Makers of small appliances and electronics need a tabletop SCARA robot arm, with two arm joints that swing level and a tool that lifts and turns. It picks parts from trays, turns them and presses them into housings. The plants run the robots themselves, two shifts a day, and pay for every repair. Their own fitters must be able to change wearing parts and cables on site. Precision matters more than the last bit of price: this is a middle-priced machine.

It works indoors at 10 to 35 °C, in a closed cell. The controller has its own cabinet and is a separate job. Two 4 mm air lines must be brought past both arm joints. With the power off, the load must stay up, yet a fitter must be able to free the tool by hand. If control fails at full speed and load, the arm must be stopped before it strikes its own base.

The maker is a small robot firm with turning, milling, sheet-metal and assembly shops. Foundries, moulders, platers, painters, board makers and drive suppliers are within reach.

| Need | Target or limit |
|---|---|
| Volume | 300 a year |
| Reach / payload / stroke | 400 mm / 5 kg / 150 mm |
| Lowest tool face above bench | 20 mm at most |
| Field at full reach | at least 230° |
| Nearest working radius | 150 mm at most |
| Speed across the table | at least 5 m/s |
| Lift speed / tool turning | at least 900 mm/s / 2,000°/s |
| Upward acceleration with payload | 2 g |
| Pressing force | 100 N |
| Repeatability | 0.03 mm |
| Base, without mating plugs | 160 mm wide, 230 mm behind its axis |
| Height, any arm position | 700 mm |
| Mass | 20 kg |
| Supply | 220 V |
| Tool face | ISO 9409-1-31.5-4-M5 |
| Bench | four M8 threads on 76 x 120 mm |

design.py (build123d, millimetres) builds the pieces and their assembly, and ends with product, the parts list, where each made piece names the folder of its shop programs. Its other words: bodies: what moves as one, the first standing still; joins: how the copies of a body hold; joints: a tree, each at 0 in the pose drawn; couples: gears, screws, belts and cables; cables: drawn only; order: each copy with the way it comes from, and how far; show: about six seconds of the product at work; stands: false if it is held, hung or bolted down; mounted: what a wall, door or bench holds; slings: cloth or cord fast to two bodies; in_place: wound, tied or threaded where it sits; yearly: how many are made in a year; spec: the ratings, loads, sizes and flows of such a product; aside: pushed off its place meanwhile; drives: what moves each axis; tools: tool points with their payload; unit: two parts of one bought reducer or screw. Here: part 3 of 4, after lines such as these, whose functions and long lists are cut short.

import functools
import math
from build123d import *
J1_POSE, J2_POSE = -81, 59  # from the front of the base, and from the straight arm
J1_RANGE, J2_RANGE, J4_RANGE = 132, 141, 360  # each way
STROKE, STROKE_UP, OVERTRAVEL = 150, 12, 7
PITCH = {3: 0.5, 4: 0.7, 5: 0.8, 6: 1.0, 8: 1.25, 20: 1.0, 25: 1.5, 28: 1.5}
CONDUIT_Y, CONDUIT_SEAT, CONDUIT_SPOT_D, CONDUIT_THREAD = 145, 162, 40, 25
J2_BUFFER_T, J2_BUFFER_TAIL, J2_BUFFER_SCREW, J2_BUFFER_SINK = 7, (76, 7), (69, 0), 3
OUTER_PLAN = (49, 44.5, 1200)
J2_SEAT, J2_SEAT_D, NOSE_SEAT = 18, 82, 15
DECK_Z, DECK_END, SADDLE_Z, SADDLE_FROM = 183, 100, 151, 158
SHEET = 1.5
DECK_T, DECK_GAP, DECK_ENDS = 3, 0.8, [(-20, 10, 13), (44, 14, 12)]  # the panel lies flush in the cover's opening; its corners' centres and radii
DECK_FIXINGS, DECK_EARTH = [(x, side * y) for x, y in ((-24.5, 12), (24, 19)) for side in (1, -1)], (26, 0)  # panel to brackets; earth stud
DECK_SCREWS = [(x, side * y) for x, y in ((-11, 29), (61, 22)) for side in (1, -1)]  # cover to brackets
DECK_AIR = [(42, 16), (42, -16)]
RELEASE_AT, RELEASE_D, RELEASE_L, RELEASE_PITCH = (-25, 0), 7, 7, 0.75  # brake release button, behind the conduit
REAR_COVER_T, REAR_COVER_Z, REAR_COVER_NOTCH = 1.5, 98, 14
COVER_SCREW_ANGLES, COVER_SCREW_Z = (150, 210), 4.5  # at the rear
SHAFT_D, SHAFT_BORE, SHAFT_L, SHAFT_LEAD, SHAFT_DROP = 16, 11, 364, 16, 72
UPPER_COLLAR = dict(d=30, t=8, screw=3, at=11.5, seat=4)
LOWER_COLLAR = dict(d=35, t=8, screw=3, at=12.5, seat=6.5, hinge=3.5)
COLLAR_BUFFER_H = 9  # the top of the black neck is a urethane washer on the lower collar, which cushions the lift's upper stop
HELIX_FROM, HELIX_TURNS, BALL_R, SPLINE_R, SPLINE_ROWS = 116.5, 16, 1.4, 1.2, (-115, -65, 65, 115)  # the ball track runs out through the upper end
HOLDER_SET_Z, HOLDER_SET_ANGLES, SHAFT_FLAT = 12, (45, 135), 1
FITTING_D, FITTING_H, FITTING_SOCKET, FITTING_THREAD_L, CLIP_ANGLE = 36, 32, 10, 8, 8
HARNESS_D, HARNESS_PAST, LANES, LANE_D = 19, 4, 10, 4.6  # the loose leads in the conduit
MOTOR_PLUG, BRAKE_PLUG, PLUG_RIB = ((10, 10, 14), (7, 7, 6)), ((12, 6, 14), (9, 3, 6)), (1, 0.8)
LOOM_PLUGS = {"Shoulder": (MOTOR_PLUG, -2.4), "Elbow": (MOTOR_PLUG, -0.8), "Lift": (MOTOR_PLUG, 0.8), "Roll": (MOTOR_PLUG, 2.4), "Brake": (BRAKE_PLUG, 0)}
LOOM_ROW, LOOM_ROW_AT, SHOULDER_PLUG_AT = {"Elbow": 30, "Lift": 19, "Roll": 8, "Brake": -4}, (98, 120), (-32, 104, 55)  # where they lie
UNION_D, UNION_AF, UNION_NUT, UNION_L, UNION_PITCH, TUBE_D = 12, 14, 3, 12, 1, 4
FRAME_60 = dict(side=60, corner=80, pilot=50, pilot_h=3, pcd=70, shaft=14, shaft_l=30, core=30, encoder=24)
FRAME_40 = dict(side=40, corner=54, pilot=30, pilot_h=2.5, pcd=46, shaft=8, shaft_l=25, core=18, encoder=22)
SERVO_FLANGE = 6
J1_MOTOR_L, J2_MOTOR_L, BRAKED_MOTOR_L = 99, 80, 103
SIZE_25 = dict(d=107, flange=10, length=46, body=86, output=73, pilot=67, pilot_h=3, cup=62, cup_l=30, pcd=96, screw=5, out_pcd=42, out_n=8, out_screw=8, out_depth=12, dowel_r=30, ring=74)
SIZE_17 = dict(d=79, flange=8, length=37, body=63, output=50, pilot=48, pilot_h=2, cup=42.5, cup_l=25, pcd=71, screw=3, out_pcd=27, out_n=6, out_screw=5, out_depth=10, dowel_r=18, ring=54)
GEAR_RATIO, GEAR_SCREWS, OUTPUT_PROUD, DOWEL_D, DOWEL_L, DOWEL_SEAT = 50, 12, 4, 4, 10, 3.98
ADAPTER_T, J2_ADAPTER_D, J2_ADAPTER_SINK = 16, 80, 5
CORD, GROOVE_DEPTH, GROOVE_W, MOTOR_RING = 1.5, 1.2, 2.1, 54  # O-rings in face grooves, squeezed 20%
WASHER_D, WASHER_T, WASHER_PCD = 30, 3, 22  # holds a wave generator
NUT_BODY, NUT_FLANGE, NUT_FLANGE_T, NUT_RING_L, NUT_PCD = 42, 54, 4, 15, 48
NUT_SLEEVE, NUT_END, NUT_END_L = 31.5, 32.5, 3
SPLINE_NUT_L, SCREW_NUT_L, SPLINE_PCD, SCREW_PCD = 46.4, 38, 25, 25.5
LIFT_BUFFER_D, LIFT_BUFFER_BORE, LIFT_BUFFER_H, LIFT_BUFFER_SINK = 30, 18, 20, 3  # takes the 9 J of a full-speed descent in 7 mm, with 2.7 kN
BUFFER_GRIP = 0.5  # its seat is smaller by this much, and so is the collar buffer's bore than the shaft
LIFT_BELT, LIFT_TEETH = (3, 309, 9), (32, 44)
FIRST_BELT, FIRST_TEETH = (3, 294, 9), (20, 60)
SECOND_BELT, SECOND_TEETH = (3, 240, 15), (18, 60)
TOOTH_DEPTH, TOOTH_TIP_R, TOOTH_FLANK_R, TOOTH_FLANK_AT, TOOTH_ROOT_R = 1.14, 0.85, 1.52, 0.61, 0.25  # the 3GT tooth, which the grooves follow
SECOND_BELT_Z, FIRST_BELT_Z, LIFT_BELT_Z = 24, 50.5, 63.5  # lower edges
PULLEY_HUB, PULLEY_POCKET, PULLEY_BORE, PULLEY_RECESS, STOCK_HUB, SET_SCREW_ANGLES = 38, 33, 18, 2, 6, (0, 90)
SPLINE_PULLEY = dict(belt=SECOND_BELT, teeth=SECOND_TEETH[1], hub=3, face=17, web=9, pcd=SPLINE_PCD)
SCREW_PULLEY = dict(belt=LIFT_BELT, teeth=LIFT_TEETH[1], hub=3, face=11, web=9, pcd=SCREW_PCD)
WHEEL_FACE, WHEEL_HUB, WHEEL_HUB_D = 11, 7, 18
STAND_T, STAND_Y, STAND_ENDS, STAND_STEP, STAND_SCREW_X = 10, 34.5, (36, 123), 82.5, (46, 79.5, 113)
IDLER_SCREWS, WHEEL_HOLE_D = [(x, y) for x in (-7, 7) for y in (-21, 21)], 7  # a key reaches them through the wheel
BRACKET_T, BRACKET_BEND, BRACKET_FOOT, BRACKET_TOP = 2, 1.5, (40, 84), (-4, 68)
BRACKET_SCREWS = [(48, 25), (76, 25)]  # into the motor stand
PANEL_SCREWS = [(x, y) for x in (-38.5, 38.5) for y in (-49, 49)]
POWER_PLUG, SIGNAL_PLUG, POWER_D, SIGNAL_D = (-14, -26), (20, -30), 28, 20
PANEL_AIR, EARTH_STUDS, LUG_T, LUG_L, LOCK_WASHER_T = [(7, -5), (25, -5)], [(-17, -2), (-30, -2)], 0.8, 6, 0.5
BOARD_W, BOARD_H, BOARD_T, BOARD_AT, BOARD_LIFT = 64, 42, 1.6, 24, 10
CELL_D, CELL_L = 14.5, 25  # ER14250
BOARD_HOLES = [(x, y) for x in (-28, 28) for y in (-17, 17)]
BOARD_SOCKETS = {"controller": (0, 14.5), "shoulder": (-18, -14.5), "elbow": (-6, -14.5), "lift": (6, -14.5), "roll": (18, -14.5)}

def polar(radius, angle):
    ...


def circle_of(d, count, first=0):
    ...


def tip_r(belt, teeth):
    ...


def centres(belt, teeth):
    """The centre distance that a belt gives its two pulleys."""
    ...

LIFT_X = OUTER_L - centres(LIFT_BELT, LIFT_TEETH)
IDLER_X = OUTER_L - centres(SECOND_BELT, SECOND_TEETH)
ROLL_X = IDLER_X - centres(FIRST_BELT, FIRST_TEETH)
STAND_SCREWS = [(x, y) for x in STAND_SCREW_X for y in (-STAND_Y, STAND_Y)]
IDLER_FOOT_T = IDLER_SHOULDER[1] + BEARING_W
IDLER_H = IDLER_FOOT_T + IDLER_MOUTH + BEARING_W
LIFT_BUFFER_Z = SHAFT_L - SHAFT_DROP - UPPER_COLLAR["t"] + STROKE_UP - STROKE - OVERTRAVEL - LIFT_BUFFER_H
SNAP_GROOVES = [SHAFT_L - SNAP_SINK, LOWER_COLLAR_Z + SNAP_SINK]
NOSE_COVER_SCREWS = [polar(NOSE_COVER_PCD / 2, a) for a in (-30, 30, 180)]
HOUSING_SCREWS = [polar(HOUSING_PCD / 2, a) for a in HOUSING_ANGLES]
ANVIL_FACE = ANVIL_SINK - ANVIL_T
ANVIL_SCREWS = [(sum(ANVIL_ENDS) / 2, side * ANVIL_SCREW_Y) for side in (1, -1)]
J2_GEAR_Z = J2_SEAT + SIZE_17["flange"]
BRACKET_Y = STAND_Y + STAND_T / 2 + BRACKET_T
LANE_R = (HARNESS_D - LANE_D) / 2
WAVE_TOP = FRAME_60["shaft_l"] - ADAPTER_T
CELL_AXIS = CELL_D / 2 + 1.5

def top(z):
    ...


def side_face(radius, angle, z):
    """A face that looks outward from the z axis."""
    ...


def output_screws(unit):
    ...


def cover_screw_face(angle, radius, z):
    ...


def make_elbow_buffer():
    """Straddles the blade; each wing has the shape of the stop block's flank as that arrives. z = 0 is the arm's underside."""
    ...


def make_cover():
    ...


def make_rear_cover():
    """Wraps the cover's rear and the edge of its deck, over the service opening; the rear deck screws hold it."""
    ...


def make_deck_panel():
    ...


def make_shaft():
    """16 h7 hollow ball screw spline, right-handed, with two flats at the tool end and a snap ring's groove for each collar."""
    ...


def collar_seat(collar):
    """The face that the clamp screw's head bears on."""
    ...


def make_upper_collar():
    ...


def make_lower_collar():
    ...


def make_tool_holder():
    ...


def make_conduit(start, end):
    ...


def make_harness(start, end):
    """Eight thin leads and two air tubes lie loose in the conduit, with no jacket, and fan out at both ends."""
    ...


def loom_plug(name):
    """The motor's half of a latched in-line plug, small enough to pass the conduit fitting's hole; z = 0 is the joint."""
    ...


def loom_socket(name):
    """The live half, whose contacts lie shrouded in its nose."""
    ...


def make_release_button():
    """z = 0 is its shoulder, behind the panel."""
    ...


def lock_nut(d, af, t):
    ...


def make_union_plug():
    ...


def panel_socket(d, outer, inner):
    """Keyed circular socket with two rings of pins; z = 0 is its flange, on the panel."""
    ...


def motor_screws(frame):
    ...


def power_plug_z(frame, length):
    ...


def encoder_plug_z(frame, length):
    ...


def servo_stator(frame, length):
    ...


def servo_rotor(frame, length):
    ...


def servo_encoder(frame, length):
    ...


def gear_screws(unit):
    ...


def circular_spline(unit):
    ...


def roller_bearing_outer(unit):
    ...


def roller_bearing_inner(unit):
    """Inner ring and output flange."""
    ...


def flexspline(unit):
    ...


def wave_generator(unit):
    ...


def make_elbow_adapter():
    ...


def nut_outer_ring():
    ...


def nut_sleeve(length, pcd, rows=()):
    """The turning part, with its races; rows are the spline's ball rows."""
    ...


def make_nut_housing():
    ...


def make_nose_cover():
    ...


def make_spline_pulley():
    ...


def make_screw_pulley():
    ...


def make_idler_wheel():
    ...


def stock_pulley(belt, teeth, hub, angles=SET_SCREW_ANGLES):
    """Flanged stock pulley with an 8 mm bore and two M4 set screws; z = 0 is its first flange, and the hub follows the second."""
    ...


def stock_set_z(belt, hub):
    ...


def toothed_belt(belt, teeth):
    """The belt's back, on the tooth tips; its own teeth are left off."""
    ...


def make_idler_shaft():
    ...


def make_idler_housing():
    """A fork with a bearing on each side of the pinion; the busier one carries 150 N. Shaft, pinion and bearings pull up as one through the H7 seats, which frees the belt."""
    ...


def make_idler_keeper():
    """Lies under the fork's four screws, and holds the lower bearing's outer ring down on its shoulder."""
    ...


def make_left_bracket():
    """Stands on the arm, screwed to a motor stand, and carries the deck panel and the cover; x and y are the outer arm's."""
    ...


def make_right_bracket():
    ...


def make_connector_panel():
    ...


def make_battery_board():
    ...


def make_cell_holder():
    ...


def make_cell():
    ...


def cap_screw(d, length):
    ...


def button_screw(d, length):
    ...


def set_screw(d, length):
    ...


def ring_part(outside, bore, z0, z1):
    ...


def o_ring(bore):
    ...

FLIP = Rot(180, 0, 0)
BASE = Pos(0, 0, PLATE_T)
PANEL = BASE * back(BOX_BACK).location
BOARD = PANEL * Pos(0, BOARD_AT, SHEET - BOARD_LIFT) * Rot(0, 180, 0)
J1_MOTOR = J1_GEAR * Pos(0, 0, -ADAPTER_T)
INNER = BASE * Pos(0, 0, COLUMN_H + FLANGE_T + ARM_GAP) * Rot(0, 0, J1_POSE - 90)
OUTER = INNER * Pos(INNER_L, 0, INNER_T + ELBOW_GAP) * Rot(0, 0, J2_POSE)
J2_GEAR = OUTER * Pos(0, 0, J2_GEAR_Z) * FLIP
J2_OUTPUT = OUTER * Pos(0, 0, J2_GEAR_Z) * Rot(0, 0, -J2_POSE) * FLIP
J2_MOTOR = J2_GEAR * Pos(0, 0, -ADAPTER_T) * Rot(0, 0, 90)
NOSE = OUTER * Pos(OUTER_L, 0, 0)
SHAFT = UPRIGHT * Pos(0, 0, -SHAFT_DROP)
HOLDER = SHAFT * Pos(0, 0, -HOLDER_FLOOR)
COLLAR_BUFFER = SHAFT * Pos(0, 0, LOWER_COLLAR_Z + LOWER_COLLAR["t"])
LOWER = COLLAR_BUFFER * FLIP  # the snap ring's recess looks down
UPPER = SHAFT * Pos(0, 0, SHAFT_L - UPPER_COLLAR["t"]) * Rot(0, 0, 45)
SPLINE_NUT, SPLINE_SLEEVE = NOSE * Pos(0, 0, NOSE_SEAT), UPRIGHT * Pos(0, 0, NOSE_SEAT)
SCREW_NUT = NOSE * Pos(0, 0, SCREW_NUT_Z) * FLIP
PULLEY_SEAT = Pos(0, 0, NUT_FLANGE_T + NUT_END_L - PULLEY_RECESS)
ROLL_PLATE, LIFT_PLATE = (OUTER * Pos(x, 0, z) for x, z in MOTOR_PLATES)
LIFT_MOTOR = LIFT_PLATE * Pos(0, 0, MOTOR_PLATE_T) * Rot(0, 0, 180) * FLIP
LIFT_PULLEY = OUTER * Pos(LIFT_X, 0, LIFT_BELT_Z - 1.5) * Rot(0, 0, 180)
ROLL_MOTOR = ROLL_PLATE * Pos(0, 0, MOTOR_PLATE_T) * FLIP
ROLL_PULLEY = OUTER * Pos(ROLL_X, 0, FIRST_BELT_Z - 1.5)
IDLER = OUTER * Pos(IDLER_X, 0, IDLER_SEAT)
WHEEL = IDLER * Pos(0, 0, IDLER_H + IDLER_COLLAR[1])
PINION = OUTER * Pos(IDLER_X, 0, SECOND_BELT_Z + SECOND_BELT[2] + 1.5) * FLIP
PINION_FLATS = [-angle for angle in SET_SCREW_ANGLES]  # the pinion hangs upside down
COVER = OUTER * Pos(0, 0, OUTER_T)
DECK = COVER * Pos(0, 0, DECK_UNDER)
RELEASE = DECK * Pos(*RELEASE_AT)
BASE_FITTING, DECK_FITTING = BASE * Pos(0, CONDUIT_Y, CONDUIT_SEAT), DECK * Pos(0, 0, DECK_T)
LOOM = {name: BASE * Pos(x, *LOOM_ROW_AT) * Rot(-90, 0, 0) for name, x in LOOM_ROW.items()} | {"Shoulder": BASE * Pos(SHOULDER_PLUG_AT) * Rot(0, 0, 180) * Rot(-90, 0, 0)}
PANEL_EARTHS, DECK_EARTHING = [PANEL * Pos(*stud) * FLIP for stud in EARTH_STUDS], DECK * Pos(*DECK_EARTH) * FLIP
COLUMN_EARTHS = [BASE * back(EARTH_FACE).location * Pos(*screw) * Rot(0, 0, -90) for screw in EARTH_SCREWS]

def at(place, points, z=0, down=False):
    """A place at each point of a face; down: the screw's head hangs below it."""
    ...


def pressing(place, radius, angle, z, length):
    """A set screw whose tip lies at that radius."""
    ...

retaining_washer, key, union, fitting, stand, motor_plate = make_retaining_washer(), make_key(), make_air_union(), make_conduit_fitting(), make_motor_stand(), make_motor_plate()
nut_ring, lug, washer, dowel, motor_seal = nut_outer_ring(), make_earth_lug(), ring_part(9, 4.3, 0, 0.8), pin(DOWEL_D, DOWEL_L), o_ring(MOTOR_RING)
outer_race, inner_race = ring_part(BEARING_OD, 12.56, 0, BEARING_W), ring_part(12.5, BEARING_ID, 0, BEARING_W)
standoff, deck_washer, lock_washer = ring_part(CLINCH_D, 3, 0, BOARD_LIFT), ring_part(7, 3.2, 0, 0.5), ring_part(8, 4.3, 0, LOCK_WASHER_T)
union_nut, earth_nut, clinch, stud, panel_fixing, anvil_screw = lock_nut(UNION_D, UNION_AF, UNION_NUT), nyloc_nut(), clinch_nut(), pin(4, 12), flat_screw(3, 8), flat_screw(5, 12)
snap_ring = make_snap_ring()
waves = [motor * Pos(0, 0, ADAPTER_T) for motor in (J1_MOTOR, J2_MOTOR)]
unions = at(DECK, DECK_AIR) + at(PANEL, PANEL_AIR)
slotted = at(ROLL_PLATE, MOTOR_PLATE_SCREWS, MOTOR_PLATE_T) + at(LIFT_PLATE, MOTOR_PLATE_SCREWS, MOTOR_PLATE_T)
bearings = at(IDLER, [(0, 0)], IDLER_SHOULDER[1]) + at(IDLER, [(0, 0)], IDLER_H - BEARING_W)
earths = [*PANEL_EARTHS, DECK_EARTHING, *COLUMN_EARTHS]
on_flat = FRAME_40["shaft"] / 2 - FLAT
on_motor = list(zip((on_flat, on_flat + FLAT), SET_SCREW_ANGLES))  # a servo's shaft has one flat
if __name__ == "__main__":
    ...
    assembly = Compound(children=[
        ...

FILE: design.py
        *[p * anvil_screw for p in at(OUTER, ANVIL_SCREWS, ANVIL_FACE, True)],  # Anvil screw
        OUTER * make_elbow_buffer(),  # Elbow buffer-1
        OUTER * Pos(*J2_BUFFER_SCREW, J2_BUFFER_SINK - J2_BUFFER_T) * FLIP * button_screw(4, 12),  # Elbow buffer screw-1
        J2_MOTOR * servo_stator(FRAME_60, J2_MOTOR_L),  # Elbow stator-1
        J2_MOTOR * servo_rotor(FRAME_60, J2_MOTOR_L),  # Elbow rotor-1
        J2_MOTOR * servo_encoder(FRAME_60, J2_MOTOR_L),  # Elbow encoder-1
        J2_MOTOR * make_elbow_adapter(),  # Elbow adapter-1
        J2_GEAR * circular_spline(SIZE_17),  # Elbow circular spline-1
        J2_GEAR * roller_bearing_outer(SIZE_17),  # Elbow bearing outer ring-1
        J2_OUTPUT * roller_bearing_inner(SIZE_17),  # Elbow bearing inner ring-1
        J2_OUTPUT * flexspline(SIZE_17),  # Elbow flexspline-1
        waves[1] * wave_generator(SIZE_17),  # Elbow wave generator-1
        J2_GEAR * Pos(0, 0, -GROOVE_DEPTH / 2) * o_ring(SIZE_17["ring"]),  # Elbow O-ring-1
        *[p * cap_screw(3, 25) for p in at(J2_MOTOR, gear_screws(SIZE_17), J2_ADAPTER_SINK, True)],  # Elbow gear screw
        SPLINE_NUT * nut_ring,  # Spline nut ring-1
        SPLINE_SLEEVE * nut_sleeve(SPLINE_NUT_L, SPLINE_PCD, SPLINE_ROWS),  # Spline nut sleeve-1
        SPLINE_SLEEVE * PULLEY_SEAT * make_spline_pulley(),  # Spline pulley-1
        *[p * cap_screw(3, 12) for p in at(SPLINE_SLEEVE * PULLEY_SEAT, circle_of(SPLINE_PCD, 4, 45), SPLINE_PULLEY["web"])],  # Spline pulley screw
        SPLINE_NUT * make_nut_housing(),  # Nut housing-1
        *[p * cap_screw(3, 16) for p in at(NOSE, HOUSING_SCREWS, NOSE_SEAT / 2, True)],  # Housing screw
        NOSE * Pos(0, 0, LIFT_BUFFER_Z) * ring_part(LIFT_BUFFER_D, LIFT_BUFFER_BORE, 0, LIFT_BUFFER_H),  # Lift buffer-1
        SCREW_NUT * nut_outer_ring(),  # Screw nut ring-1
        SCREW_NUT * nut_sleeve(SCREW_NUT_L, SCREW_PCD),  # Screw nut sleeve-1
        SCREW_NUT * PULLEY_SEAT * make_screw_pulley(),  # Screw pulley-1
        *[p * cap_screw(3, 12) for p in at(SCREW_NUT * PULLEY_SEAT, circle_of(SCREW_PCD, 4, 45), SCREW_PULLEY["web"])],  # Screw pulley screw
        *[p * cap_screw(3, 10) for nut in (SPLINE_NUT, SCREW_NUT) for p in at(nut, circle_of(NUT_PCD, 6), NUT_FLANGE_T)],  # Nut screw
        NOSE * make_nose_cover(),  # Nose cover-1
        *[p * button_screw(3, 8) for p in at(NOSE, NOSE_COVER_SCREWS, 0, True)],  # Nose cover screw
        SHAFT * make_shaft(),  # Shaft-1
        UPPER * make_upper_collar(),  # Upper collar-1
        UPPER * collar_seat(UPPER_COLLAR).location * cap_screw(3, 10),  # Upper collar screw-1

        *[SHAFT * Pos(0, 0, z) * snap_ring for z in SNAP_GROOVES],  # Snap ring
        LOWER * make_lower_collar(),  # Lower collar-1
        LOWER * collar_seat(LOWER_COLLAR).location * cap_screw(3, 12),  # Lower collar screw-1
        COLLAR_BUFFER * ring_part(LOWER_COLLAR["d"], SHAFT_D - BUFFER_GRIP, 0, COLLAR_BUFFER_H),  # Collar buffer-1
        HOLDER * make_tool_holder(),  # Tool holder-1
        *[pressing(HOLDER, SHAFT_D / 2 - SHAFT_FLAT, a, HOLDER_SET_Z, 12) * set_screw(5, 12) for a in HOLDER_SET_ANGLES],  # Holder set screw
        *[p * stand for p in at(OUTER, [(0, STAND_Y), (0, -STAND_Y)], NOSE_SEAT)],  # Motor stand
        *[p * cap_screw(5, 20) for p in at(OUTER, STAND_SCREWS, 6, True)],  # Stand screw
        OUTER * Pos(0, 0, NOSE_SEAT) * make_left_bracket(),  # Left bracket-1
        OUTER * Pos(0, 0, NOSE_SEAT) * make_right_bracket(),  # Right bracket-1
        *[OUTER * Pos(x, side * BRACKET_Y, NOSE_SEAT + z) * Rot(-90 * side, 0, 0) * button_screw(4, 12) for side in (1, -1) for x, z in BRACKET_SCREWS],  # Bracket screw
        *[p * clinch for p in at(DECK, DECK_SCREWS + DECK_FIXINGS, -BRACKET_T, True)],  # Clinch nut
        *[p * motor_plate for p in (ROLL_PLATE, LIFT_PLATE)],  # Motor plate
        *[p * washer for p in slotted],  # Slot washer
        *[p * Pos(0, 0, 0.8) * cap_screw(4, 16) for p in slotted],  # Slot screw
        LIFT_MOTOR * servo_stator(FRAME_40, BRAKED_MOTOR_L),  # Lift stator-1
        LIFT_MOTOR * servo_rotor(FRAME_40, BRAKED_MOTOR_L),  # Lift rotor-1
        LIFT_MOTOR * servo_encoder(FRAME_40, BRAKED_MOTOR_L),  # Lift encoder-1
        LIFT_PULLEY * stock_pulley(LIFT_BELT, LIFT_TEETH[0], 0),  # Lift pulley-1
        *[pressing(LIFT_PULLEY, r, a, stock_set_z(LIFT_BELT, 0), 8) * set_screw(4, 8) for r, a in on_motor],  # Long set screw
        OUTER * Pos(LIFT_X, 0, LIFT_BELT_Z) * toothed_belt(LIFT_BELT, LIFT_TEETH),  # Lift belt-1
        IDLER * make_idler_housing(),  # Idler housing-1
        IDLER * Pos(0, 0, IDLER_FOOT_T) * make_idler_keeper(),  # Idler keeper-1
        *[p * cap_screw(4, 16) for p in at(IDLER, IDLER_SCREWS, IDLER_FOOT_T + SHEET)],  # Idler screw
        *[p * outer_race for p in bearings],  # Idler bearing outer ring
        *[p * inner_race for p in bearings],  # Idler bearing inner ring
        IDLER * Pos(0, 0, IDLER_H) * make_idler_shaft(),  # Idler shaft-1
        WHEEL * make_idler_wheel(),  # Idler wheel-1
        *[pressing(WHEEL, on_flat, a, WHEEL_FACE + WHEEL_HUB / 2, 5) * set_screw(4, 5) for a in SET_SCREW_ANGLES],  # Wheel set screw
        PINION * stock_pulley(SECOND_BELT, SECOND_TEETH[0], STOCK_HUB, PINION_FLATS),  # Idler pinion-1
        *[pressing(PINION, on_flat, a, stock_set_z(SECOND_BELT, STOCK_HUB), 4) * set_screw(4, 4) for a in PINION_FLATS],  # Pinion set screw
        ROLL_MOTOR * servo_stator(FRAME_40, BRAKED_MOTOR_L),  # Roll stator-1
        ROLL_MOTOR * servo_rotor(FRAME_40, BRAKED_MOTOR_L),  # Roll rotor-1
        ROLL_MOTOR * servo_encoder(FRAME_40, BRAKED_MOTOR_L),  # Roll encoder-1
        *[p * cap_screw(4, 12) for motor in (LIFT_MOTOR, ROLL_MOTOR) for p in at(motor, motor_screws(FRAME_40), -SERVO_FLANGE, True)],  # Small motor screw
        ROLL_PULLEY * stock_pulley(FIRST_BELT, FIRST_TEETH[0], STOCK_HUB),  # Roll pulley-1
        *[pressing(ROLL_PULLEY, r, a, stock_set_z(FIRST_BELT, STOCK_HUB), 4) * set_screw(4, 4) for r, a in on_motor],  # Short set screw
        OUTER * Pos(ROLL_X, 0, FIRST_BELT_Z) * toothed_belt(FIRST_BELT, FIRST_TEETH),  # First roll belt-1
        OUTER * Pos(IDLER_X, 0, SECOND_BELT_Z) * toothed_belt(SECOND_BELT, SECOND_TEETH),  # Second roll belt-1
        COVER * make_cover(),  # Cover-1
        *[COVER * cover_screw_face(a, OUTER_PLAN[0], 0).location * button_screw(4, 8) for a in COVER_SCREW_ANGLES],  # Cover screw
        COVER * make_rear_cover(),  # Rear cover-1
        DECK * make_deck_panel(),  # Deck panel-1
        *[p * panel_fixing for p in at(DECK, DECK_FIXINGS, DECK_T)],  # Deck panel screw
        *[p * deck_washer for p in at(COVER, DECK_SCREWS[2:], DECK_Z)],  # Deck washer
        *[p * button_screw(3, 8) for p in at(COVER, DECK_SCREWS[:2], DECK_Z + REAR_COVER_T) + at(COVER, DECK_SCREWS[2:], DECK_Z + 0.5)],  # Deck screw
        RELEASE * make_release_button(),  # Brake release-1
        RELEASE * Pos(0, 0, DECK_T) * lock_nut(RELEASE_D, 10, 2),  # Release nut-1
        *[p * fitting for p in (BASE_FITTING, DECK_FITTING)],  # Conduit fitting
        Pos() * make_conduit(BASE_FITTING, DECK_FITTING),  # Conduit-1
        Pos() * make_harness(BASE_FITTING, DECK_FITTING),  # Harness-1
        LOOM["Shoulder"] * loom_plug("Shoulder"),  # Shoulder plug-1
        LOOM["Shoulder"] * loom_socket("Shoulder"),  # Shoulder socket-1
        LOOM["Elbow"] * loom_plug("Elbow"),  # Elbow plug-1
        LOOM["Elbow"] * loom_socket("Elbow"),  # Elbow socket-1
        LOOM["Lift"] * loom_plug("Lift"),  # Lift plug-1
        LOOM["Lift"] * loom_socket("Lift"),  # Lift socket-1
        LOOM["Roll"] * loom_plug("Roll"),  # Roll plug-1
        LOOM["Roll"] * loom_socket("Roll"),  # Roll socket-1
        LOOM["Brake"] * loom_plug("Brake"),  # Brake plug-1
        LOOM["Brake"] * loom_socket("Brake"),  # Brake socket-1
        DECK * Pos(0, 0, -5) * lock_nut(CONDUIT_THREAD, 32, 5),  # Conduit nut-1
        *[p * union for p in unions],  # Air union
        *[p * union_nut for p in at(DECK, DECK_AIR, DECK_T) + at(PANEL, PANEL_AIR, SHEET)],  # Union nut
        unions[0] * Pos(0, 0, UNION_L) * make_union_plug(),  # Union plug-1
        PANEL * make_connector_panel(),  # Connector panel-1
        *[p * button_screw(4, 8) for p in at(PANEL, PANEL_SCREWS, SHEET)],  # Panel screw
        PANEL * Pos(*POWER_PLUG, SHEET) * panel_socket(POWER_D, 14, 6),  # Power socket-1
        PANEL * Pos(*SIGNAL_PLUG, SHEET) * panel_socket(SIGNAL_D, 11, 5),  # Signal socket-1
        PANEL * Pos(*POWER_PLUG, -4) * lock_nut(POWER_D, 32, 4),  # Power socket nut-1
        PANEL * Pos(*SIGNAL_PLUG, -3) * lock_nut(SIGNAL_D, 24, 3),  # Signal socket nut-1
        *[p * Pos(0, 0, -sheet) * stud for p, sheet in zip(earths, (SHEET, SHEET, DECK_T))],  # Earth stud
        *[p * lock_washer for p in earths],  # Earth washer
        *[p * Pos(0, 0, LOCK_WASHER_T) * lug for p in earths],  # Earth lug
        *[p * Pos(0, 0, LOCK_WASHER_T + LUG_T) * earth_nut for p in earths[:3]],  # Earth nut
        *[p * Pos(0, 0, LOCK_WASHER_T + LUG_T) * cap_screw(4, 8) for p in COLUMN_EARTHS],  # Earth screw
        *[p * standoff for p in at(BOARD, BOARD_HOLES, -BOARD_LIFT)],  # Board standoff
        BOARD * make_battery_board(),  # Battery board-1
        *[p * button_screw(3, 6) for p in at(BOARD, BOARD_HOLES, BOARD_T)],  # Board screw
        BOARD * Pos(0, 0, BOARD_T) * make_cell_holder(),  # Cell holder-1
        BOARD * Pos(-CELL_L / 2, 0, BOARD_T + CELL_AXIS) * Rot(0, 90, 0) * make_cell(),  # Cell-1
    ])


# ======== The product
def spot(place, x=0, y=0, z=0):
    return [round(v, 3) for v in (place * Pos(x, y, z)).position]


def way(place, x=0, y=0, z=0):
    return [round(v, 4) for v in ((place * Pos(x, y, z)).position - place.position).normalized()]


def copies(name, count, first=1):
    return [f"{name}-{k}" for k in range(first, first + count)]


def put(names, come, travel):
    return {"put": names if isinstance(names, list) else [names], "from": come, "travel": travel}


def group(name, *steps):
    return {"group": name, "steps": [{"put": steps[0]}, *steps[1:]]}


def looped(name, belt, teeth, rise):
    """An endless belt goes over its flanged pulley by the wide end of its loop, and is then drawn onto it."""
    return {"put": [name], "path": [[centres(belt, teeth) * v for v in ASTERN], [0, 0, rise]]}


def threads(face, points, d, depth, male=False, pitch=None):
    return [{"male": male, "d": d, "pitch": pitch or PITCH[d], "from": spot(face.location, *p), "to": spot(face.location, *p, -depth)} for p in points]


def made(folder, material, finish, **more):
    return {"folder": folder, "material": material, "finish": finish, **more}


def bought(name, finish, grams, material="steel C45", **more):
    return {"bought": name, "finish": finish, "material": material, "grams": grams, **more}


def servo_pieces(axis, name, grams, frame):
    tapped_end = {"threads": threads(top(frame["shaft_l"]), [(0, 0)], 5, 11)} if frame is FRAME_60 else {}
    return {f"{axis} stator": bought(name, "black paint", grams[0], "aluminium 6063-T6"), f"{axis} rotor": bought(name, "steel", grams[1], **tapped_end),
            f"{axis} encoder": bought(name, "#b02a20 plastic", grams[2], "PBT-GF30")}


def reducer_pieces(axis, name, grams, unit):
    return {f"{axis} circular spline": bought(name, "steel", grams[0]), f"{axis} bearing outer ring": bought(name, "blackened steel", grams[1]),
            f"{axis} bearing inner ring": bought(name, "steel", grams[2], threads=threads(top(unit["length"]), output_screws(unit), unit["out_screw"], unit["out_depth"])),
            f"{axis} flexspline": bought(name, "steel", grams[3]), f"{axis} wave generator": bought(name, "steel", grams[4], threads=threads(top(WAVE_TOP), circle_of(WASHER_PCD, 3, 60), 3, 7))}


def pulley_piece(belt, teeth, hub, grams, angles=SET_SCREW_ANGLES):
    r = 8 if hub else tip_r(belt, teeth) - TOOTH_DEPTH
    return bought(f"flanged timing pulley {belt[0]}GT {teeth} teeth bore 8", "aluminium", grams, "aluminium 6061-T6",
                  threads=[thread for a in angles for thread in threads(side_face(r, a, stock_set_z(belt, hub)), [(0, 0)], 4, r - 4)])


def belt_piece(belt, grams):
    return bought(f"toothed belt {belt[1]}-{belt[0]}GT-{belt[2]}, glass cord", "black rubber", grams, "rubber CR")


def servo(axis):
    return [f"{axis} stator-1", f"{axis} rotor-1", f"{axis} encoder-1"]


def gear(axis):
    return [f"{axis} {part}-1" for part in ("circular spline", "bearing outer ring", "bearing inner ring", "flexspline")]


def spinning(name, on, place):
    return {"name": name, "type": "hinge", "on": on, "moves": name, "at": spot(place), "axis": UP}


def base(point, heading):
    return ["base", spot(BASE, *point), way(BASE, *heading)]


def arm(point, heading):
    return ["outer arm", spot(OUTER, *point), way(OUTER, *heading)]


def on(body, place, point, heading):
    return [body, spot(place, *point), way(place, *heading)]


def tail(body, fitting, angle):
    """Where a lead leaves the harness."""
    return on(body, fitting, (*polar(LANE_R, angle), -FITTING_THREAD_L - HARNESS_PAST), DOWN)


def base_tail(angle):
    return tail("base", BASE_FITTING, angle)


def deck_tail(angle):
    return tail("outer arm", DECK_FITTING, angle)


def socket_pin(socket, x=0, y=0, into=1):
    return on("base", PANEL, (socket[0] + x, socket[1] + y, SHEET - 14), (0, 0, into))


def board_plug(name, into=1):
    return on("base", BOARD, (*BOARD_SOCKETS[name], BOARD_T), (0, 0, -into))


def small_plug(motor, height, side, out=0):
    """The rear face of a lift or roll motor's plug, on the arm's left (1) or right (-1)."""
    return on("outer arm", motor, (7 * side, FRAME_40["side"] / 2 + 5 + out, height(FRAME_40, BRAKED_MOTOR_L)), (-side, 0, 0))


def lug_end(body, earth, into=1):
    return on(body, earth, (LUG_L, 0, LOCK_WASHER_T + LUG_T), (0, 0, -into))


def loom_end(name, side):
    """The back of an in-line plug (1) or of its socket (-1)."""
    return on("base", LOOM[name], (0, 0, side * MOTOR_PLUG[0][2]), DOWN)


def slack(centre, r, start, end, flat=False):
    """A loop in the cable box, from one angle to another: upright, with 0 toward the rear, or flat on the floor."""
    step, lay = int(math.copysign(45, end - start)), lambda u, v: Vector(u, v, 0) if flat else Vector(0, u, v)
    return [base(tuple(Vector(centre) + lay(*polar(r, a))), tuple(lay(*polar(1, a + 2 * step)))) for a in range(start, end + step, step)]


def lead(kind, *points):
    d, finish = {"power": (5, "orange plastic"), "encoder": (4, "green plastic"), "signal": (6, "grey plastic"), "brake": (3, "red plastic"), "earth": (2.5, "yellow plastic"), "air": (TUBE_D, "blue plastic")}[kind]
    return {"d": d, "finish": finish, "through": list(points)}


UP, DOWN, REAR, FRONT = [0, 0, 1], [0, 0, -1], [0, 1, 0], [0, -1, 0]
CREAM, GREY, ALUMINIUM, CAST, TURNING, ZINC = "#e4e5c8 paint", "#3c4042 paint", "aluminium 6061-T6", "aluminium A356", "free-cutting steel 11SMnPb30", "zinc steel"
SPLINE_SET = "ball screw spline 16 x 16 C5, hollow, with rotary nuts"
SMALL_SERVO = "AC servo motor 100 W 220 V 1.1 A, 0.32 N m, 6000 rpm, 17-bit absolute encoder, with holding brake 24 V 6 W, 0.32 N m"
CONNECTORS = {**{name: (f"latched in-line connector, 4 poles, 600 V 9 A, coding {code}", "white plastic") for name, code in zip(LOOM_PLUGS, "ABCD")},
              "Brake": ("flat latched in-line connector, 3 poles, 250 V 5 A", "black plastic")}
# Every screw and nut in a joint or a drive goes in with medium thread locker, and the three flanged pulleys with retaining compound; the idler's wheel has only its set screws.
SCREWS = {"Foot screw": "ISO4762 M8x25", "Flange screw": "ISO4762 M4x12", "Shoulder gear screw": "ISO4762 M5x30", "Arm motor screw": "ISO4762 M4x12", "Centre screw": "ISO4762 M5x12",
          "Wave screw": "ISO4762 M3x8", "Shoulder output screw": "ISO4762 M8x20", "Anvil screw": "ISO10642 M5x12", "Block screw": "ISO4762 M4x16", "Elbow output screw": "ISO4762 M5x20",
          "Elbow gear screw": "ISO4762 M3x25", "Spline pulley screw": "ISO4762 M3x12", "Housing screw": "ISO4762 M3x16", "Screw pulley screw": "ISO4762 M3x12", "Nut screw": "ISO4762 M3x10",
          "Nose cover screw": "ISO7380 M3x8", "Upper collar screw": "ISO4762 M3x10", "Lower collar screw": "ISO4762 M3x12", "Holder set screw": "ISO4026 M5x12", "Stand screw": "ISO4762 M5x20",
          "Bracket screw": "ISO7380 M4x12", "Slot screw": "ISO4762 M4x16", "Idler screw": "ISO4762 M4x16", "Long set screw": "ISO4026 M4x8", "Wheel set screw": "ISO4026 M4x5",
          "Small motor screw": "ISO4762 M4x12", "Short set screw": "ISO4026 M4x4", "Cover screw": "ISO7380 M4x8", "Deck screw": "ISO7380 M3x8", "Panel screw": "ISO7380 M4x8", "Board screw": "ISO7380 M3x6",
          "Shoulder buffer screw": "ISO7380 M4x16", "Elbow buffer screw": "ISO7380 M4x12", "Pinion set screw": "ISO4026 M4x4", "Deck panel screw": "ISO10642 M3x8", "Earth screw": "ISO4762 M4x8"}
BRIGHT = ("Deck screw", "Block screw", "Shoulder output screw", "Flange screw", "Upper collar screw", "Panel screw", "Cover screw", "Deck panel screw", "Earth screw", "Board screw")
AHEAD, ASTERN, LEFT, RIGHT = way(OUTER, 1), way(OUTER, -1), way(OUTER, 0, 1), way(OUTER, 0, -1)

product = {
    "name": "SCARA robot, 400 mm reach, 5 kg",
    "yearly": 300,
    "pieces": {
        "Sub-plate": made("sub_plate", ALUMINIUM, "#1e221e paint"),
        "Column": made("column", CAST, CREAM),
        "Top flange": made("top_flange", ALUMINIUM, CREAM),
        "Inner arm": made("inner_arm", CAST, CREAM),
        "Stop block": made("stop_block", ALUMINIUM, CREAM),
        "Outer arm": made("outer_arm", CAST, CREAM),
        "Elbow anvil": made("elbow_anvil", "alloy steel 42CrMo4", "blackened steel"),
        "Shoulder buffer": made("shoulder_buffer", "TPU", "black rubber"),
        "Elbow buffer": made("elbow_buffer", "TPU", "black rubber"),
        "Cover": made("cover", "ABS", GREY),
        "Rear cover": made("rear_cover", "ABS", GREY),
        "Deck panel": made("deck_panel", "mild steel S235", GREY),
        "Connector panel": made("connector_panel", "steel DC01", ZINC),
        "Left bracket": made("left_bracket", "steel DC01", ZINC),
        "Right bracket": made("right_bracket", "steel DC01", ZINC),
        "Shoulder adapter": made("shoulder_adapter", ALUMINIUM, "aluminium"),
        "Elbow adapter": made("elbow_adapter", ALUMINIUM, "aluminium"),
        "Retaining washer": made("retaining_washer", "mild steel S235", ZINC),
        "Nut housing": made("nut_housing", ALUMINIUM, "aluminium"),
        "Nose cover": made("nose_cover", "acetal (POM)", "white plastic"),
        "Spline pulley": made("spline_pulley", ALUMINIUM, "aluminium"),
        "Screw pulley": made("screw_pulley", ALUMINIUM, "aluminium"),
        "Idler wheel": made("idler_wheel", ALUMINIUM, "aluminium"),
        "Idler shaft": made("idler_shaft", "alloy steel 42CrMo4", "steel"),
        "Idler housing": made("idler_housing", ALUMINIUM, "aluminium"),
        "Idler keeper": made("idler_keeper", "steel DC01", ZINC),
        "Motor stand": made("motor_stand", ALUMINIUM, "aluminium"),
        "Motor plate": made("motor_plate", ALUMINIUM, "aluminium"),
        "Upper collar": made("upper_collar", TURNING, ZINC),
        "Lower collar": made("lower_collar", TURNING, "blackened steel"),
        "Tool holder": made("tool_holder", TURNING, "blackened steel"),
        "Battery board": made("battery_board", "FR4", "green plastic"),
        **servo_pieces("Shoulder", "AC servo motor 400 W 220 V 2.6 A, 1.27 N m, 5000 rpm, 17-bit absolute encoder", (850, 330, 60), FRAME_60),
        **servo_pieces("Elbow", "AC servo motor 200 W 220 V 1.6 A, 0.64 N m, 5000 rpm, 17-bit absolute encoder", (560, 220, 60), FRAME_60),
        # Through its belt the lift's brake holds 173 N, three times the weight of payload and shaft.
        **servo_pieces("Lift", SMALL_SERVO, (500, 110, 30), FRAME_40),
        # With the power off, the payload would screw the shaft down through the braked screw nut with 0.13 N m; this brake holds 3.2 N m there.
        **servo_pieces("Roll", SMALL_SERVO, (500, 110, 30), FRAME_40),
        **reducer_pieces("Shoulder", "strain wave reducer unit size 25, 50:1, crossed roller output", (450, 400, 410, 60, 180), SIZE_25),
        **reducer_pieces("Elbow", "strain wave reducer unit size 17, 50:1, crossed roller output", (200, 220, 140, 25, 95), SIZE_17),
        "Shaft": bought(SPLINE_SET, "steel", 290, "bearing steel 100Cr6"),
        "Spline nut ring": bought(SPLINE_SET, "steel", 85, "bearing steel 100Cr6"),
        "Screw nut ring": bought(SPLINE_SET, "steel", 85, "bearing steel 100Cr6"),
        "Spline nut sleeve": bought(SPLINE_SET, "steel", 200, "bearing steel 100Cr6", threads=threads(top(NUT_FLANGE_T + NUT_END_L), circle_of(SPLINE_PCD, 4, 45), 3, 7)),
        "Screw nut sleeve": bought(SPLINE_SET, "steel", 170, "bearing steel 100Cr6", threads=threads(top(NUT_FLANGE_T + NUT_END_L), circle_of(SCREW_PCD, 4, 45), 3, 7)),
        "Snap ring": bought("round wire snap ring DIN 7993 A16", "blackened steel", 0.7, "spring steel"),
        "Lift pulley": pulley_piece(LIFT_BELT, LIFT_TEETH[0], 0, 22),
        "Roll pulley": pulley_piece(FIRST_BELT, FIRST_TEETH[0], STOCK_HUB, 9),
        "Idler pinion": pulley_piece(SECOND_BELT, SECOND_TEETH[0], STOCK_HUB, 10, PINION_FLATS),
        "Lift belt": belt_piece(LIFT_BELT, 7),
        "First roll belt": belt_piece(FIRST_BELT, 7),
        "Second roll belt": belt_piece(SECOND_BELT, 9),
        "Idler bearing outer ring": {"bought": "BEARING 608"},
        "Idler bearing inner ring": {"bought": "BEARING 608"},
        "Shoulder O-ring": {"bought": "ORING 74x1.5", "material": "rubber NBR"},
        "Elbow O-ring": {"bought": "ORING 54x1.5", "material": "rubber NBR"},
        "Motor O-ring": {"bought": "ORING 54x1.5", "material": "rubber NBR"},
        "Key": bought("parallel key DIN 6885 A 5x5x16", "steel", 3),
        "Dowel": {"bought": "ISO2338 4x10"},
        "Foot dowel": bought("hardened dowel pin ISO 8734 6x28", "steel", 6.2, "bearing steel 100Cr6"),
        "Slot washer": {"bought": "ISO7089 M4"},
        "Deck washer": {"bought": "ISO7089 M3"},
        "Clinch nut": {"bought": "CLINCH M3"},
        "Lift buffer": bought("urethane sleeve, 80 Shore A, 30 x 18 x 20", "black rubber", 11, "TPU"),
        "Collar buffer": bought("urethane washer, 80 Shore A, 35 x 15.5 x 9", "black rubber", 8, "TPU"),
        "Conduit fitting": bought("swivel conduit fitting AD28.5 M25x1.5 with locking clip and cable clamp", "black plastic", 20, "PA6", threads=threads(top(0), [(0, 0)], CONDUIT_THREAD, FITTING_THREAD_L, True)),
        "Conduit": bought("corrugated conduit AD28.5, polyamide", "black plastic", 110, "PA6", flexible=True),
        "Harness": bought("loom of loose high-flex leads, 5 mm at most: 3 motor leads, 3 shielded encoder leads, brake lead, earth lead, 2 air tubes", "black rubber", 200, "TPU", flexible=True),
        **{f"{name} {half}": bought(*connector, 2, "PA6 V0") for name, connector in CONNECTORS.items() for half in ("plug", "socket")},
        "Brake release": bought("momentary push button, normally open, 30 V 1 A, bush M7x0.75", "black plastic", 4, "PA6", threads=threads(top(RELEASE_L), [(0, 0)], RELEASE_D, RELEASE_L, True, RELEASE_PITCH)),
        "Release nut": bought("panel nut M7x0.75", "nickel", 0.8, "brass C360", threads=threads(top(2), [(0, 0)], RELEASE_D, 2, pitch=RELEASE_PITCH)),
        "Conduit nut": bought("lock nut M25x1.5", "black plastic", 3, "PA6", threads=threads(top(5), [(0, 0)], CONDUIT_THREAD, 5)),
        "Air union": bought("push-in bulkhead union M12x1 for 4 mm tube", "brass", 14, "brass C360", threads=threads(top(UNION_L), [(0, 0)], UNION_D, UNION_L, True, UNION_PITCH)),
        "Union nut": bought("bulkhead nut M12x1", "nickel", 1.4, "brass C360", threads=threads(top(UNION_NUT), [(0, 0)], UNION_D, UNION_NUT, pitch=UNION_PITCH)),
        "Union plug": bought("blanking plug for 4 mm push-in fitting", "white plastic", 0.4, "acetal (POM)"),
        "Power socket": bought("keyed circular panel socket M28, 20 pins, 500 V 10 A", "nickel", 65, "zinc", threads=threads(top(0), [(0, 0)], POWER_D, 14, True)),
        "Signal socket": bought("keyed circular panel socket M20, 16 pins, shielded, 30 V 2 A", "nickel", 35, "zinc", threads=threads(top(0), [(0, 0)], SIGNAL_D, 14, True)),
        "Power socket nut": bought("panel nut M28x1.5", "nickel", 9, "brass C360", threads=threads(top(4), [(0, 0)], POWER_D, 4)),
        "Signal socket nut": bought("panel nut M20x1", "nickel", 5, "brass C360", threads=threads(top(3), [(0, 0)], SIGNAL_D, 3)),
        "Earth stud": {"bought": "STUD M4x12"},
        "Earth washer": bought("serrated lock washer DIN 6798 A 4.3", ZINC, 0.1, "spring steel"),
        "Earth lug": bought("ring terminal M4", "tin", 0.5, "copper"),
        "Earth nut": {"bought": "ISO10511 M4"},
        "Board standoff": {"bought": "STANDOFF M3x10"},
        "Cell holder": bought("board holder for a 1/2 AA cell", "black plastic", 3, "PA6"),
        "Cell": bought("lithium thionyl chloride primary cell ER14250 3.6 V", "#6a4aa0 plastic", 10, "stainless steel 304"),
        **{name: {"bought": size, "finish": "steel" if name in BRIGHT else "blackened steel"} for name, size in SCREWS.items()},
    },
    "bodies": {
        "base": ["Sub-plate-1", "Column-1"],
        "shoulder rotor": ["Shoulder rotor-1", "Shoulder wave generator-1", "Key-1", "Retaining washer-1", "Centre screw-1", *copies("Wave screw", 3)],
        # Conduit and harness are clamped to base and outer arm and bend between them; their crown follows the inner arm
        "inner arm": ["Inner arm-1", *gear("Shoulder")[2:], *gear("Elbow")[2:], *copies("Shoulder output screw", 8), *copies("Elbow output screw", 6), *copies("Dowel", 2),
                      "Stop block-1", *copies("Block screw", 3), "Conduit-1", "Harness-1"],
        "outer arm": ["Outer arm-1", *gear("Elbow")[:2], "Elbow adapter-1", "Elbow O-ring-1", "Motor O-ring-2", *copies("Elbow gear screw", 12), *copies("Arm motor screw", 4, 5),
                      "Elbow anvil-1", *copies("Anvil screw", 2), "Elbow buffer-1", "Elbow buffer screw-1",
                      *(f"{axis} {part}-1" for axis in ("Elbow", "Lift", "Roll") for part in ("stator", "encoder")), *copies("Small motor screw", 4),
                      "Spline nut ring-1", "Screw nut ring-1", "Nut housing-1", "Lift buffer-1", *copies("Housing screw", 5), *copies("Nut screw", 12), "Nose cover-1", *copies("Nose cover screw", 3),
                      "Left bracket-1", "Right bracket-1", *copies("Bracket screw", 4), *copies("Clinch nut", 8), *copies("Motor stand", 2), *copies("Stand screw", 6), *copies("Motor plate", 2),
                      *copies("Slot washer", 8), *copies("Slot screw", 8), "Idler housing-1", "Idler keeper-1", *copies("Idler screw", 4), *copies("Idler bearing outer ring", 2),
                      "Lift belt-1", "First roll belt-1", "Second roll belt-1", "Cover-1", "Rear cover-1", *copies("Cover screw", 2), "Deck panel-1", *copies("Deck screw", 4),
                      *copies("Deck washer", 2), *copies("Deck panel screw", 4), "Earth stud-3", "Earth washer-3", "Earth lug-3", "Earth nut-3", "Brake release-1", "Release nut-1",
                      "Conduit fitting-2", "Conduit nut-1", *copies("Air union", 2), *copies("Union nut", 2), "Union plug-1"],
        "elbow rotor": ["Elbow rotor-1", "Elbow wave generator-1", "Key-2", "Retaining washer-2", "Centre screw-2", *copies("Wave screw", 3, 4)],
        "spline nut": ["Spline nut sleeve-1", "Spline pulley-1", *copies("Spline pulley screw", 4)],
        "shaft": ["Shaft-1", *copies("Snap ring", 2), "Upper collar-1", "Upper collar screw-1", "Lower collar-1", "Lower collar screw-1", "Collar buffer-1", "Tool holder-1", *copies("Holder set screw", 2)],
        "screw nut": ["Screw nut sleeve-1", "Screw pulley-1", *copies("Screw pulley screw", 4)],
        "lift rotor": ["Lift rotor-1", "Lift pulley-1", *copies("Long set screw", 2)],
        "idler": ["Idler shaft-1", *copies("Idler bearing inner ring", 2), "Idler wheel-1", *copies("Wheel set screw", 2), "Idler pinion-1", *copies("Pinion set screw", 2)],
        "roll rotor": ["Roll rotor-1", "Roll pulley-1", *copies("Short set screw", 2)],
    },
    "joins": [
        *([dowel, "Inner arm-1", "press"] for dowel in copies("Dowel", 2)),
        *([dowel, "Sub-plate-1", "press"] for dowel in copies("Foot dowel", 2)),
        *([ring, "Idler shaft-1", "glue"] for ring in copies("Idler bearing inner ring", 2)),  # retaining compound; the outer rings slide in the fork
        ["Lift buffer-1", "Nut housing-1", "press"], ["Collar buffer-1", "Shaft-1", "press"],
        # Press-in nuts, studs and standoffs hold by their knurl and undercut, which aren't drawn
        *([nut, ("Left bracket-1", "Right bracket-1")[k % 2], "press"] for k, nut in enumerate(copies("Clinch nut", 8))), ["Earth stud-3", "Deck panel-1", "press"],
        *([stud, "Connector panel-1", "press"] for stud in copies("Earth stud", 2) + copies("Board standoff", 4)),
        ["Upper collar-1", "Shaft-1", "clamp"], ["Lower collar-1", "Shaft-1", "clamp"],
        ["Union plug-1", "Air union-1", "press"],  # pushed in, and gripped by the union's collet
        *([hose, fitting, "clamp"] for hose in ("Conduit-1", "Harness-1") for fitting in copies("Conduit fitting", 2)),
        ["Cell holder-1", "Battery board-1", "solder"], ["Cell-1", "Cell holder-1", "snap"],
    ],
    # Folded toward the rear, the tool would reach the cable box and what is plugged into it. Behind the shoulder's axis the controller therefore keeps the shaft's axis 90 mm or more
    #   from the base's middle plane, at every height and over the whole reach: box, mated plugs and their cables lie in that lane.
    # Home: each encoder is absolute within a motor turn. A lost turn count is found again at the arm's stops, the lift's buffer and the tool face's pin hole.
    "joints": [
        {"name": "shoulder", "type": "hinge", "on": "base", "moves": "inner arm", "at": spot(INNER), "axis": UP, "range": [-J1_RANGE - J1_POSE, J1_RANGE - J1_POSE]},
        {"name": "elbow", "type": "hinge", "on": "inner arm", "moves": "outer arm", "at": spot(OUTER), "axis": UP, "range": [-J2_RANGE - J2_POSE, J2_RANGE - J2_POSE]},
        {"name": "roll", "type": "hinge", "on": "outer arm", "moves": "spline nut", "at": spot(SPLINE_NUT), "axis": UP, "range": [-J4_RANGE, J4_RANGE]},
        {"name": "lift", "type": "slide", "on": "spline nut", "moves": "shaft", "at": spot(SPLINE_NUT), "axis": UP, "range": [STROKE_UP - STROKE, STROKE_UP]},
        spinning("shoulder rotor", "base", J1_MOTOR), spinning("elbow rotor", "outer arm", J2_MOTOR), spinning("screw nut", "outer arm", SCREW_NUT),
        spinning("lift rotor", "outer arm", LIFT_MOTOR), spinning("idler", "outer arm", IDLER), spinning("roll rotor", "outer arm", ROLL_MOTOR),
    ],
    "couples": [
        {"follows": "shoulder rotor", "drive": "shoulder", "ratio": -GEAR_RATIO, "between": ["Shoulder wave generator-1", "Shoulder flexspline-1"], "unit": True},
        {"follows": "elbow rotor", "drive": "elbow", "ratio": GEAR_RATIO, "between": ["Elbow wave generator-1", "Elbow flexspline-1"], "unit": True},
        {"follows": "screw nut", "drive": "lift", "ratio": -360 / SHAFT_LEAD, "between": ["Screw nut sleeve-1", "Shaft-1"], "unit": True},
        {"follows": "lift rotor", "drive": "screw nut", "between": ["Lift pulley-1", "Screw pulley-1"], "belt": "Lift belt-1"},
        {"follows": "idler", "drive": "roll", "between": ["Idler pinion-1", "Spline pulley-1"], "belt": "Second roll belt-1"},
        {"follows": "roll rotor", "drive": "idler", "between": ["Roll pulley-1", "Idler wheel-1"], "belt": "First roll belt-1"},
    ],

    # The arm joints are rated by their reducers and the roll by its motor at 90% efficiency. The lift's ratings take 73% of its motor's, which halves the motor's loss under the shut cover.
    # The controller lowers both arm joints' top speed with the shaft, from 600 degrees a second when it is raised to 300 at the bottom of the stroke.
    "drives": [
        {"joint": "shoulder", "by": servo("Shoulder")[:2], "rated": 39, "peak": 98, "speed": 600},
        {"joint": "elbow", "by": servo("Elbow")[:2], "rated": 21, "peak": 44, "speed": 600},
        {"joint": "lift", "by": servo("Lift")[:2], "rated": 113, "peak": 335, "speed": 1100, "brake": True, "with": "roll"},
        {"joint": "roll", "by": servo("Roll")[:2], "rated": 2.8, "peak": 8.5, "speed": 2600, "brake": True},
    ],
    "tools": [{"on": "Tool holder-1", "at": spot(HOLDER), "payload_kg": 5}],
    "slings": [["Conduit-1", "base", "outer arm"], ["Harness-1", "base", "outer arm"]],
    # The controller cabinet, which is left out, holds the fuses, the four servo drivers, the two-channel stop circuit and a 24 V 1.2 Ah battery for the release button. The stop button has the drivers brake at peak torque, then cuts them
    #   and the brake output; without power, the drivers short the windings.
    # Rails: motors 220 V three-phase from the drivers, 6.4 A rated in all; brakes 24 V 0.5 A from the controller's brake relay, and 24 V 0.5 A from the battery for the release button, live only while both small motors' windings are shorted;
    #   all on the power socket (16 motor pins, 3 for the brakes, earth). Encoders 5 V 0.125 A from each driver, on the signal socket; encoder memory 3.6 V 0.2 mA from the cell on the battery board.
    # Shoulder motor: driver 1, 2.6 A, 7.8 A peak, 4 x 0.75 mm2 by plug A. Elbow: driver 2, 1.6 A, 4.8 A peak; lift and roll: drivers 3 and 4, 1.1 A, 3.3 A peak; 4 x 0.5 mm2 each, by plugs B, C and D and the harness.
    # Encoders: inputs 1 to 4, by the shielded signal lead to the board, then three shielded pairs each; the board carries the shields through and bonds them to the panel.
    # Brakes: 3 x 0.3 mm2 by the flat plug and the harness, branching to lift and roll; while the release button is held, it feeds both from the third core.
    # Earth, one conductor a terminal: power socket to the panel's first stud, its second stud to the column's first screw, the column's second screw through the harness to the deck's stud; and a core in each motor lead.
    # Every lead to the connector panel has a loop, so that the panel draws back 100 mm with all of them joined; the in-line plugs are then in reach through the hatch.
    "cables": [
        lead("power", on("base", J1_MOTOR, (0, FRAME_60["side"] / 2 + 10, power_plug_z(FRAME_60, J1_MOTOR_L)), REAR), loom_end("Shoulder", 1)),
        lead("power", loom_end("Shoulder", -1), *slack((-14.5, 118, 55), 17.5, 135, 0, True), *slack((20.5, 102, 55), 17.5, 180, 360, True), base((35, 128, 57), (-0.2, 1, 0.2)), socket_pin(POWER_PLUG, -4, -7)),
        lead("encoder", board_plug("shoulder", -1), base((-30, 134, 116), (-0.3, -1, 0.2)), *slack((-35, 94, 111), 15, 90, 270), *slack((-35, 110, 81), 15, 90, -90), base((-29, 82, 67), (0.2, -1, 0)), base((-26, 56, 62), (0, -1, -0.5)),
             base((-23, 39, 48), (0.5, -0.6, -0.8)), on("base", J1_MOTOR, (-7, FRAME_60["side"] / 2 + 5, encoder_plug_z(FRAME_60, J1_MOTOR_L)), (1, 0, 0))),
        lead("signal", socket_pin(SIGNAL_PLUG, into=-1), base((-35, 146, 100), (-0.1, -0.2, 1)), base((-22, 147, 135), (0.7, 0.4, 0.7)), board_plug("controller")),
        lead("earth", socket_pin(POWER_PLUG, -6, 5, -1), base((16, 159, 92), UP), lug_end("base", PANEL_EARTHS[0])),
        lead("earth", lug_end("base", PANEL_EARTHS[1], -1), base((36, 140, 96), (0.2, -1, -0.2)), *slack((39, 104, 104), 12, 270, 90), *slack((39, 122, 128), 12, -90, 90), base((32, 92, 136), (-0.4, -1, -0.3)), lug_end("base", COLUMN_EARTHS[1])),
        # from the harness to the in-line plugs and the power socket, to the column, the board and the unions
        *(lead(kind, base_tail(angle), loom_end(name, 1)) for kind, angle, name in zip(("power", "power", "power", "brake"), (0, 324, 288, 252), LOOM_ROW)),
        *(lead(kind, loom_end(name, -1), *slack((x, 84, 96), 24, 135, 270), base((x, 118, 68), REAR), socket_pin(POWER_PLUG, *pins))
          for kind, (name, x), pins in zip(("power", "power", "power", "brake"), LOOM_ROW.items(), ((-8, -1), (-2, -1), (4, -3), (9, -1)))),
        lead("earth", base_tail(216), base((-14, 110, 134), (-0.1, -1, -0.1)), lug_end("base", COLUMN_EARTHS[0])),
        *(lead("encoder", base_tail(angle), *slack((x, 140, 94), 16, 180, 360), board_plug(name)) for angle, x, name in ((108, -4, "elbow"), (72, 2, "lift"), (36, 10, "roll"))),
        *(lead("air", base_tail(angle), *slack((x, 140, 78), 16, 180, 360), on("base", PANEL, (*union, -10), UP)) for angle, x, union in zip((180, 144), (-10, -18), PANEL_AIR)),
        # from the harness to the motors, the brakes, the release button, the stud and the unions on the outer arm
        lead("power", deck_tail(144), arm((-27, 26, 135), DOWN), arm((-30, 27, 110), (-0.2, 0, -1)), arm((-35, 8, J2_GEAR_Z + ADAPTER_T - power_plug_z(FRAME_60, J2_MOTOR_L)), FRONT)),
        lead("encoder", deck_tail(180), arm((-12, 0, 165), (-0.4, 0, -1)), arm((-35, 0, J2_GEAR_Z + ADAPTER_T - encoder_plug_z(FRAME_60, J2_MOTOR_L) + 5), DOWN)),
        lead("power", deck_tail(252), arm((8, -19, 158), (0.6, -0.4, -1)), small_plug(ROLL_MOTOR, power_plug_z, -1, -1)),
        lead("encoder", deck_tail(288), small_plug(ROLL_MOTOR, encoder_plug_z, -1)),
        lead("power", deck_tail(108), arm((36, 25, 152), (1, 0, 0)), small_plug(LIFT_MOTOR, power_plug_z, 1, -1)),
        lead("encoder", deck_tail(72), arm((36, 25, 164), (1, 0, 0)), small_plug(LIFT_MOTOR, encoder_plug_z, 1)),
        lead("brake", deck_tail(216), arm((-15, -2, 175), (-1, 0.2, 0)), on("outer arm", RELEASE, (0, 0, -15), UP)),
        lead("brake", deck_tail(216), arm((2, -22, 156), (0.6, -0.4, -1)), small_plug(ROLL_MOTOR, power_plug_z, -1, 3.5)),
        lead("brake", deck_tail(216), arm((2, 10, 156), (0.5, 0.7, -0.7)), arm((36, 29, 146), (1, 0, 0)), small_plug(LIFT_MOTOR, power_plug_z, 1, 3.5)),
        lead("earth", deck_tail(0), arm((20, 0, 181), (1, 0, 0)), lug_end("outer arm", DECK_EARTHING)),
        *(lead("air", deck_tail(math.copysign(36, y)), arm((22, 0.8 * y, 174), (1, y / 70, 0)), on("outer arm", DECK, (x, y, -10), UP)) for x, y in DECK_AIR),
    ],
    "order": [
        {"put": ["Sub-plate-1"]}, put(copies("Foot dowel", 2), UP, 20), put("Column-1", UP, 20), put(copies("Foot screw", 4), UP, 30), put("Shoulder buffer-1", UP, 16), put(copies("Shoulder buffer screw", 2), UP, 24), put("Conduit fitting-1", UP, 12),
        # shoulder
        group("shoulder drive", ["Shoulder adapter-1"], put("Motor O-ring-1", DOWN, 5), put(servo("Shoulder"), DOWN, 35), put(copies("Arm motor screw", 4), DOWN, 100), put("Key-1", [1, 0, 0], 6),
              put("Shoulder wave generator-1", UP, 20), put("Retaining washer-1", UP, 10), put(["Centre screw-1", *copies("Wave screw", 3)], UP, 15)),
        put("@shoulder drive", UP, 150), put("Shoulder O-ring-1", UP, 40), put(gear("Shoulder"), UP, 45), put(copies("Shoulder gear screw", 12), UP, 70),
        put("Top flange-1", UP, 30), put(copies("Flange screw", 4), UP, 20),
        group("inner arm", ["Inner arm-1"], put("Dowel-1", DOWN, 20), put("Dowel-2", UP, 12), put("Stop block-1", UP, 10), put(copies("Block screw", 3), UP, 24)),
        put("@inner arm", UP, 20), put(copies("Shoulder output screw", 8), UP, 32),
        # elbow, nuts and belt drives, built on the bench; each belt comes with its flanged pulley and drops over the plain one
        group("elbow adapter", ["Elbow adapter-1"], put("Elbow O-ring-1", DOWN, 5), put("Motor O-ring-2", UP, 5)),
        group("elbow motor", servo("Elbow"), put("Key-2", way(J2_MOTOR, 1), 6), put("Elbow wave generator-1", DOWN, 20), put("Retaining washer-2", DOWN, 10),
              put(["Centre screw-2", *copies("Wave screw", 3, 4)], DOWN, 15)),
        # The idler's shaft goes into its fork complete, through the slack belt, which is pushed back into the throat; it comes out the same way for a new belt.
        group("idler shaft", ["Idler shaft-1"], put(["Idler bearing outer ring-2", "Idler bearing inner ring-2"], DOWN, 42), put("Idler pinion-1", DOWN, 35),
              put("Pinion set screw-1", AHEAD, 14), put("Pinion set screw-2", LEFT, 14), put(["Idler bearing outer ring-1", "Idler bearing inner ring-1"], DOWN, 10)),
        group("idler", ["Idler housing-1"], put("Second roll belt-1", AHEAD, 30), {**put("@idler shaft", UP, 45), "aside": {"Second roll belt-1": [8.5 * v for v in ASTERN]}}, put("Idler keeper-1", AHEAD, 30)),
        group("roll drive", servo("Roll"), put("Motor plate-1", DOWN, 30), put(copies("Small motor screw", 2, 3), UP, 110), put("Roll pulley-1", DOWN, 25),
              put("Short set screw-1", AHEAD, 20), put("Short set screw-2", LEFT, 40), looped("First roll belt-1", FIRST_BELT, FIRST_TEETH, -20)),
        group("lift drive", servo("Lift"), put("Motor plate-2", DOWN, 30), put(copies("Small motor screw", 2), UP, 110), put("Lift pulley-1", DOWN, 25),
              put("Long set screw-1", ASTERN, 20), put("Long set screw-2", RIGHT, 40), looped("Lift belt-1", LIFT_BELT, LIFT_TEETH, -20)),
        group("screw nut", ["Nut housing-1"], put(["Screw nut ring-1", "Screw nut sleeve-1"], DOWN, 105), put(copies("Nut screw", 6, 7), DOWN, 80), put("Screw pulley-1", DOWN, 70),
              put(copies("Screw pulley screw", 4), DOWN, 70), put("Lift buffer-1", UP, 6)),
        group("left bracket", ["Left bracket-1"], put(copies("Clinch nut", 8)[::2], DOWN, 5)), group("right bracket", ["Right bracket-1"], put(copies("Clinch nut", 8)[1::2], DOWN, 5)),
        group("deck", ["Deck panel-1"], put("Earth stud-3", UP, 15), put("Conduit fitting-2", UP, 12), put("Conduit nut-1", DOWN, 10), put(copies("Air union", 2), DOWN, 14), put(copies("Union nut", 2), UP, 12),
              put("Union plug-1", UP, 12), put("Brake release-1", DOWN, 14), put("Release nut-1", UP, 12), put("Earth washer-3", DOWN, 12), put("Earth lug-3", DOWN, 12), put("Earth nut-3", DOWN, 12)),
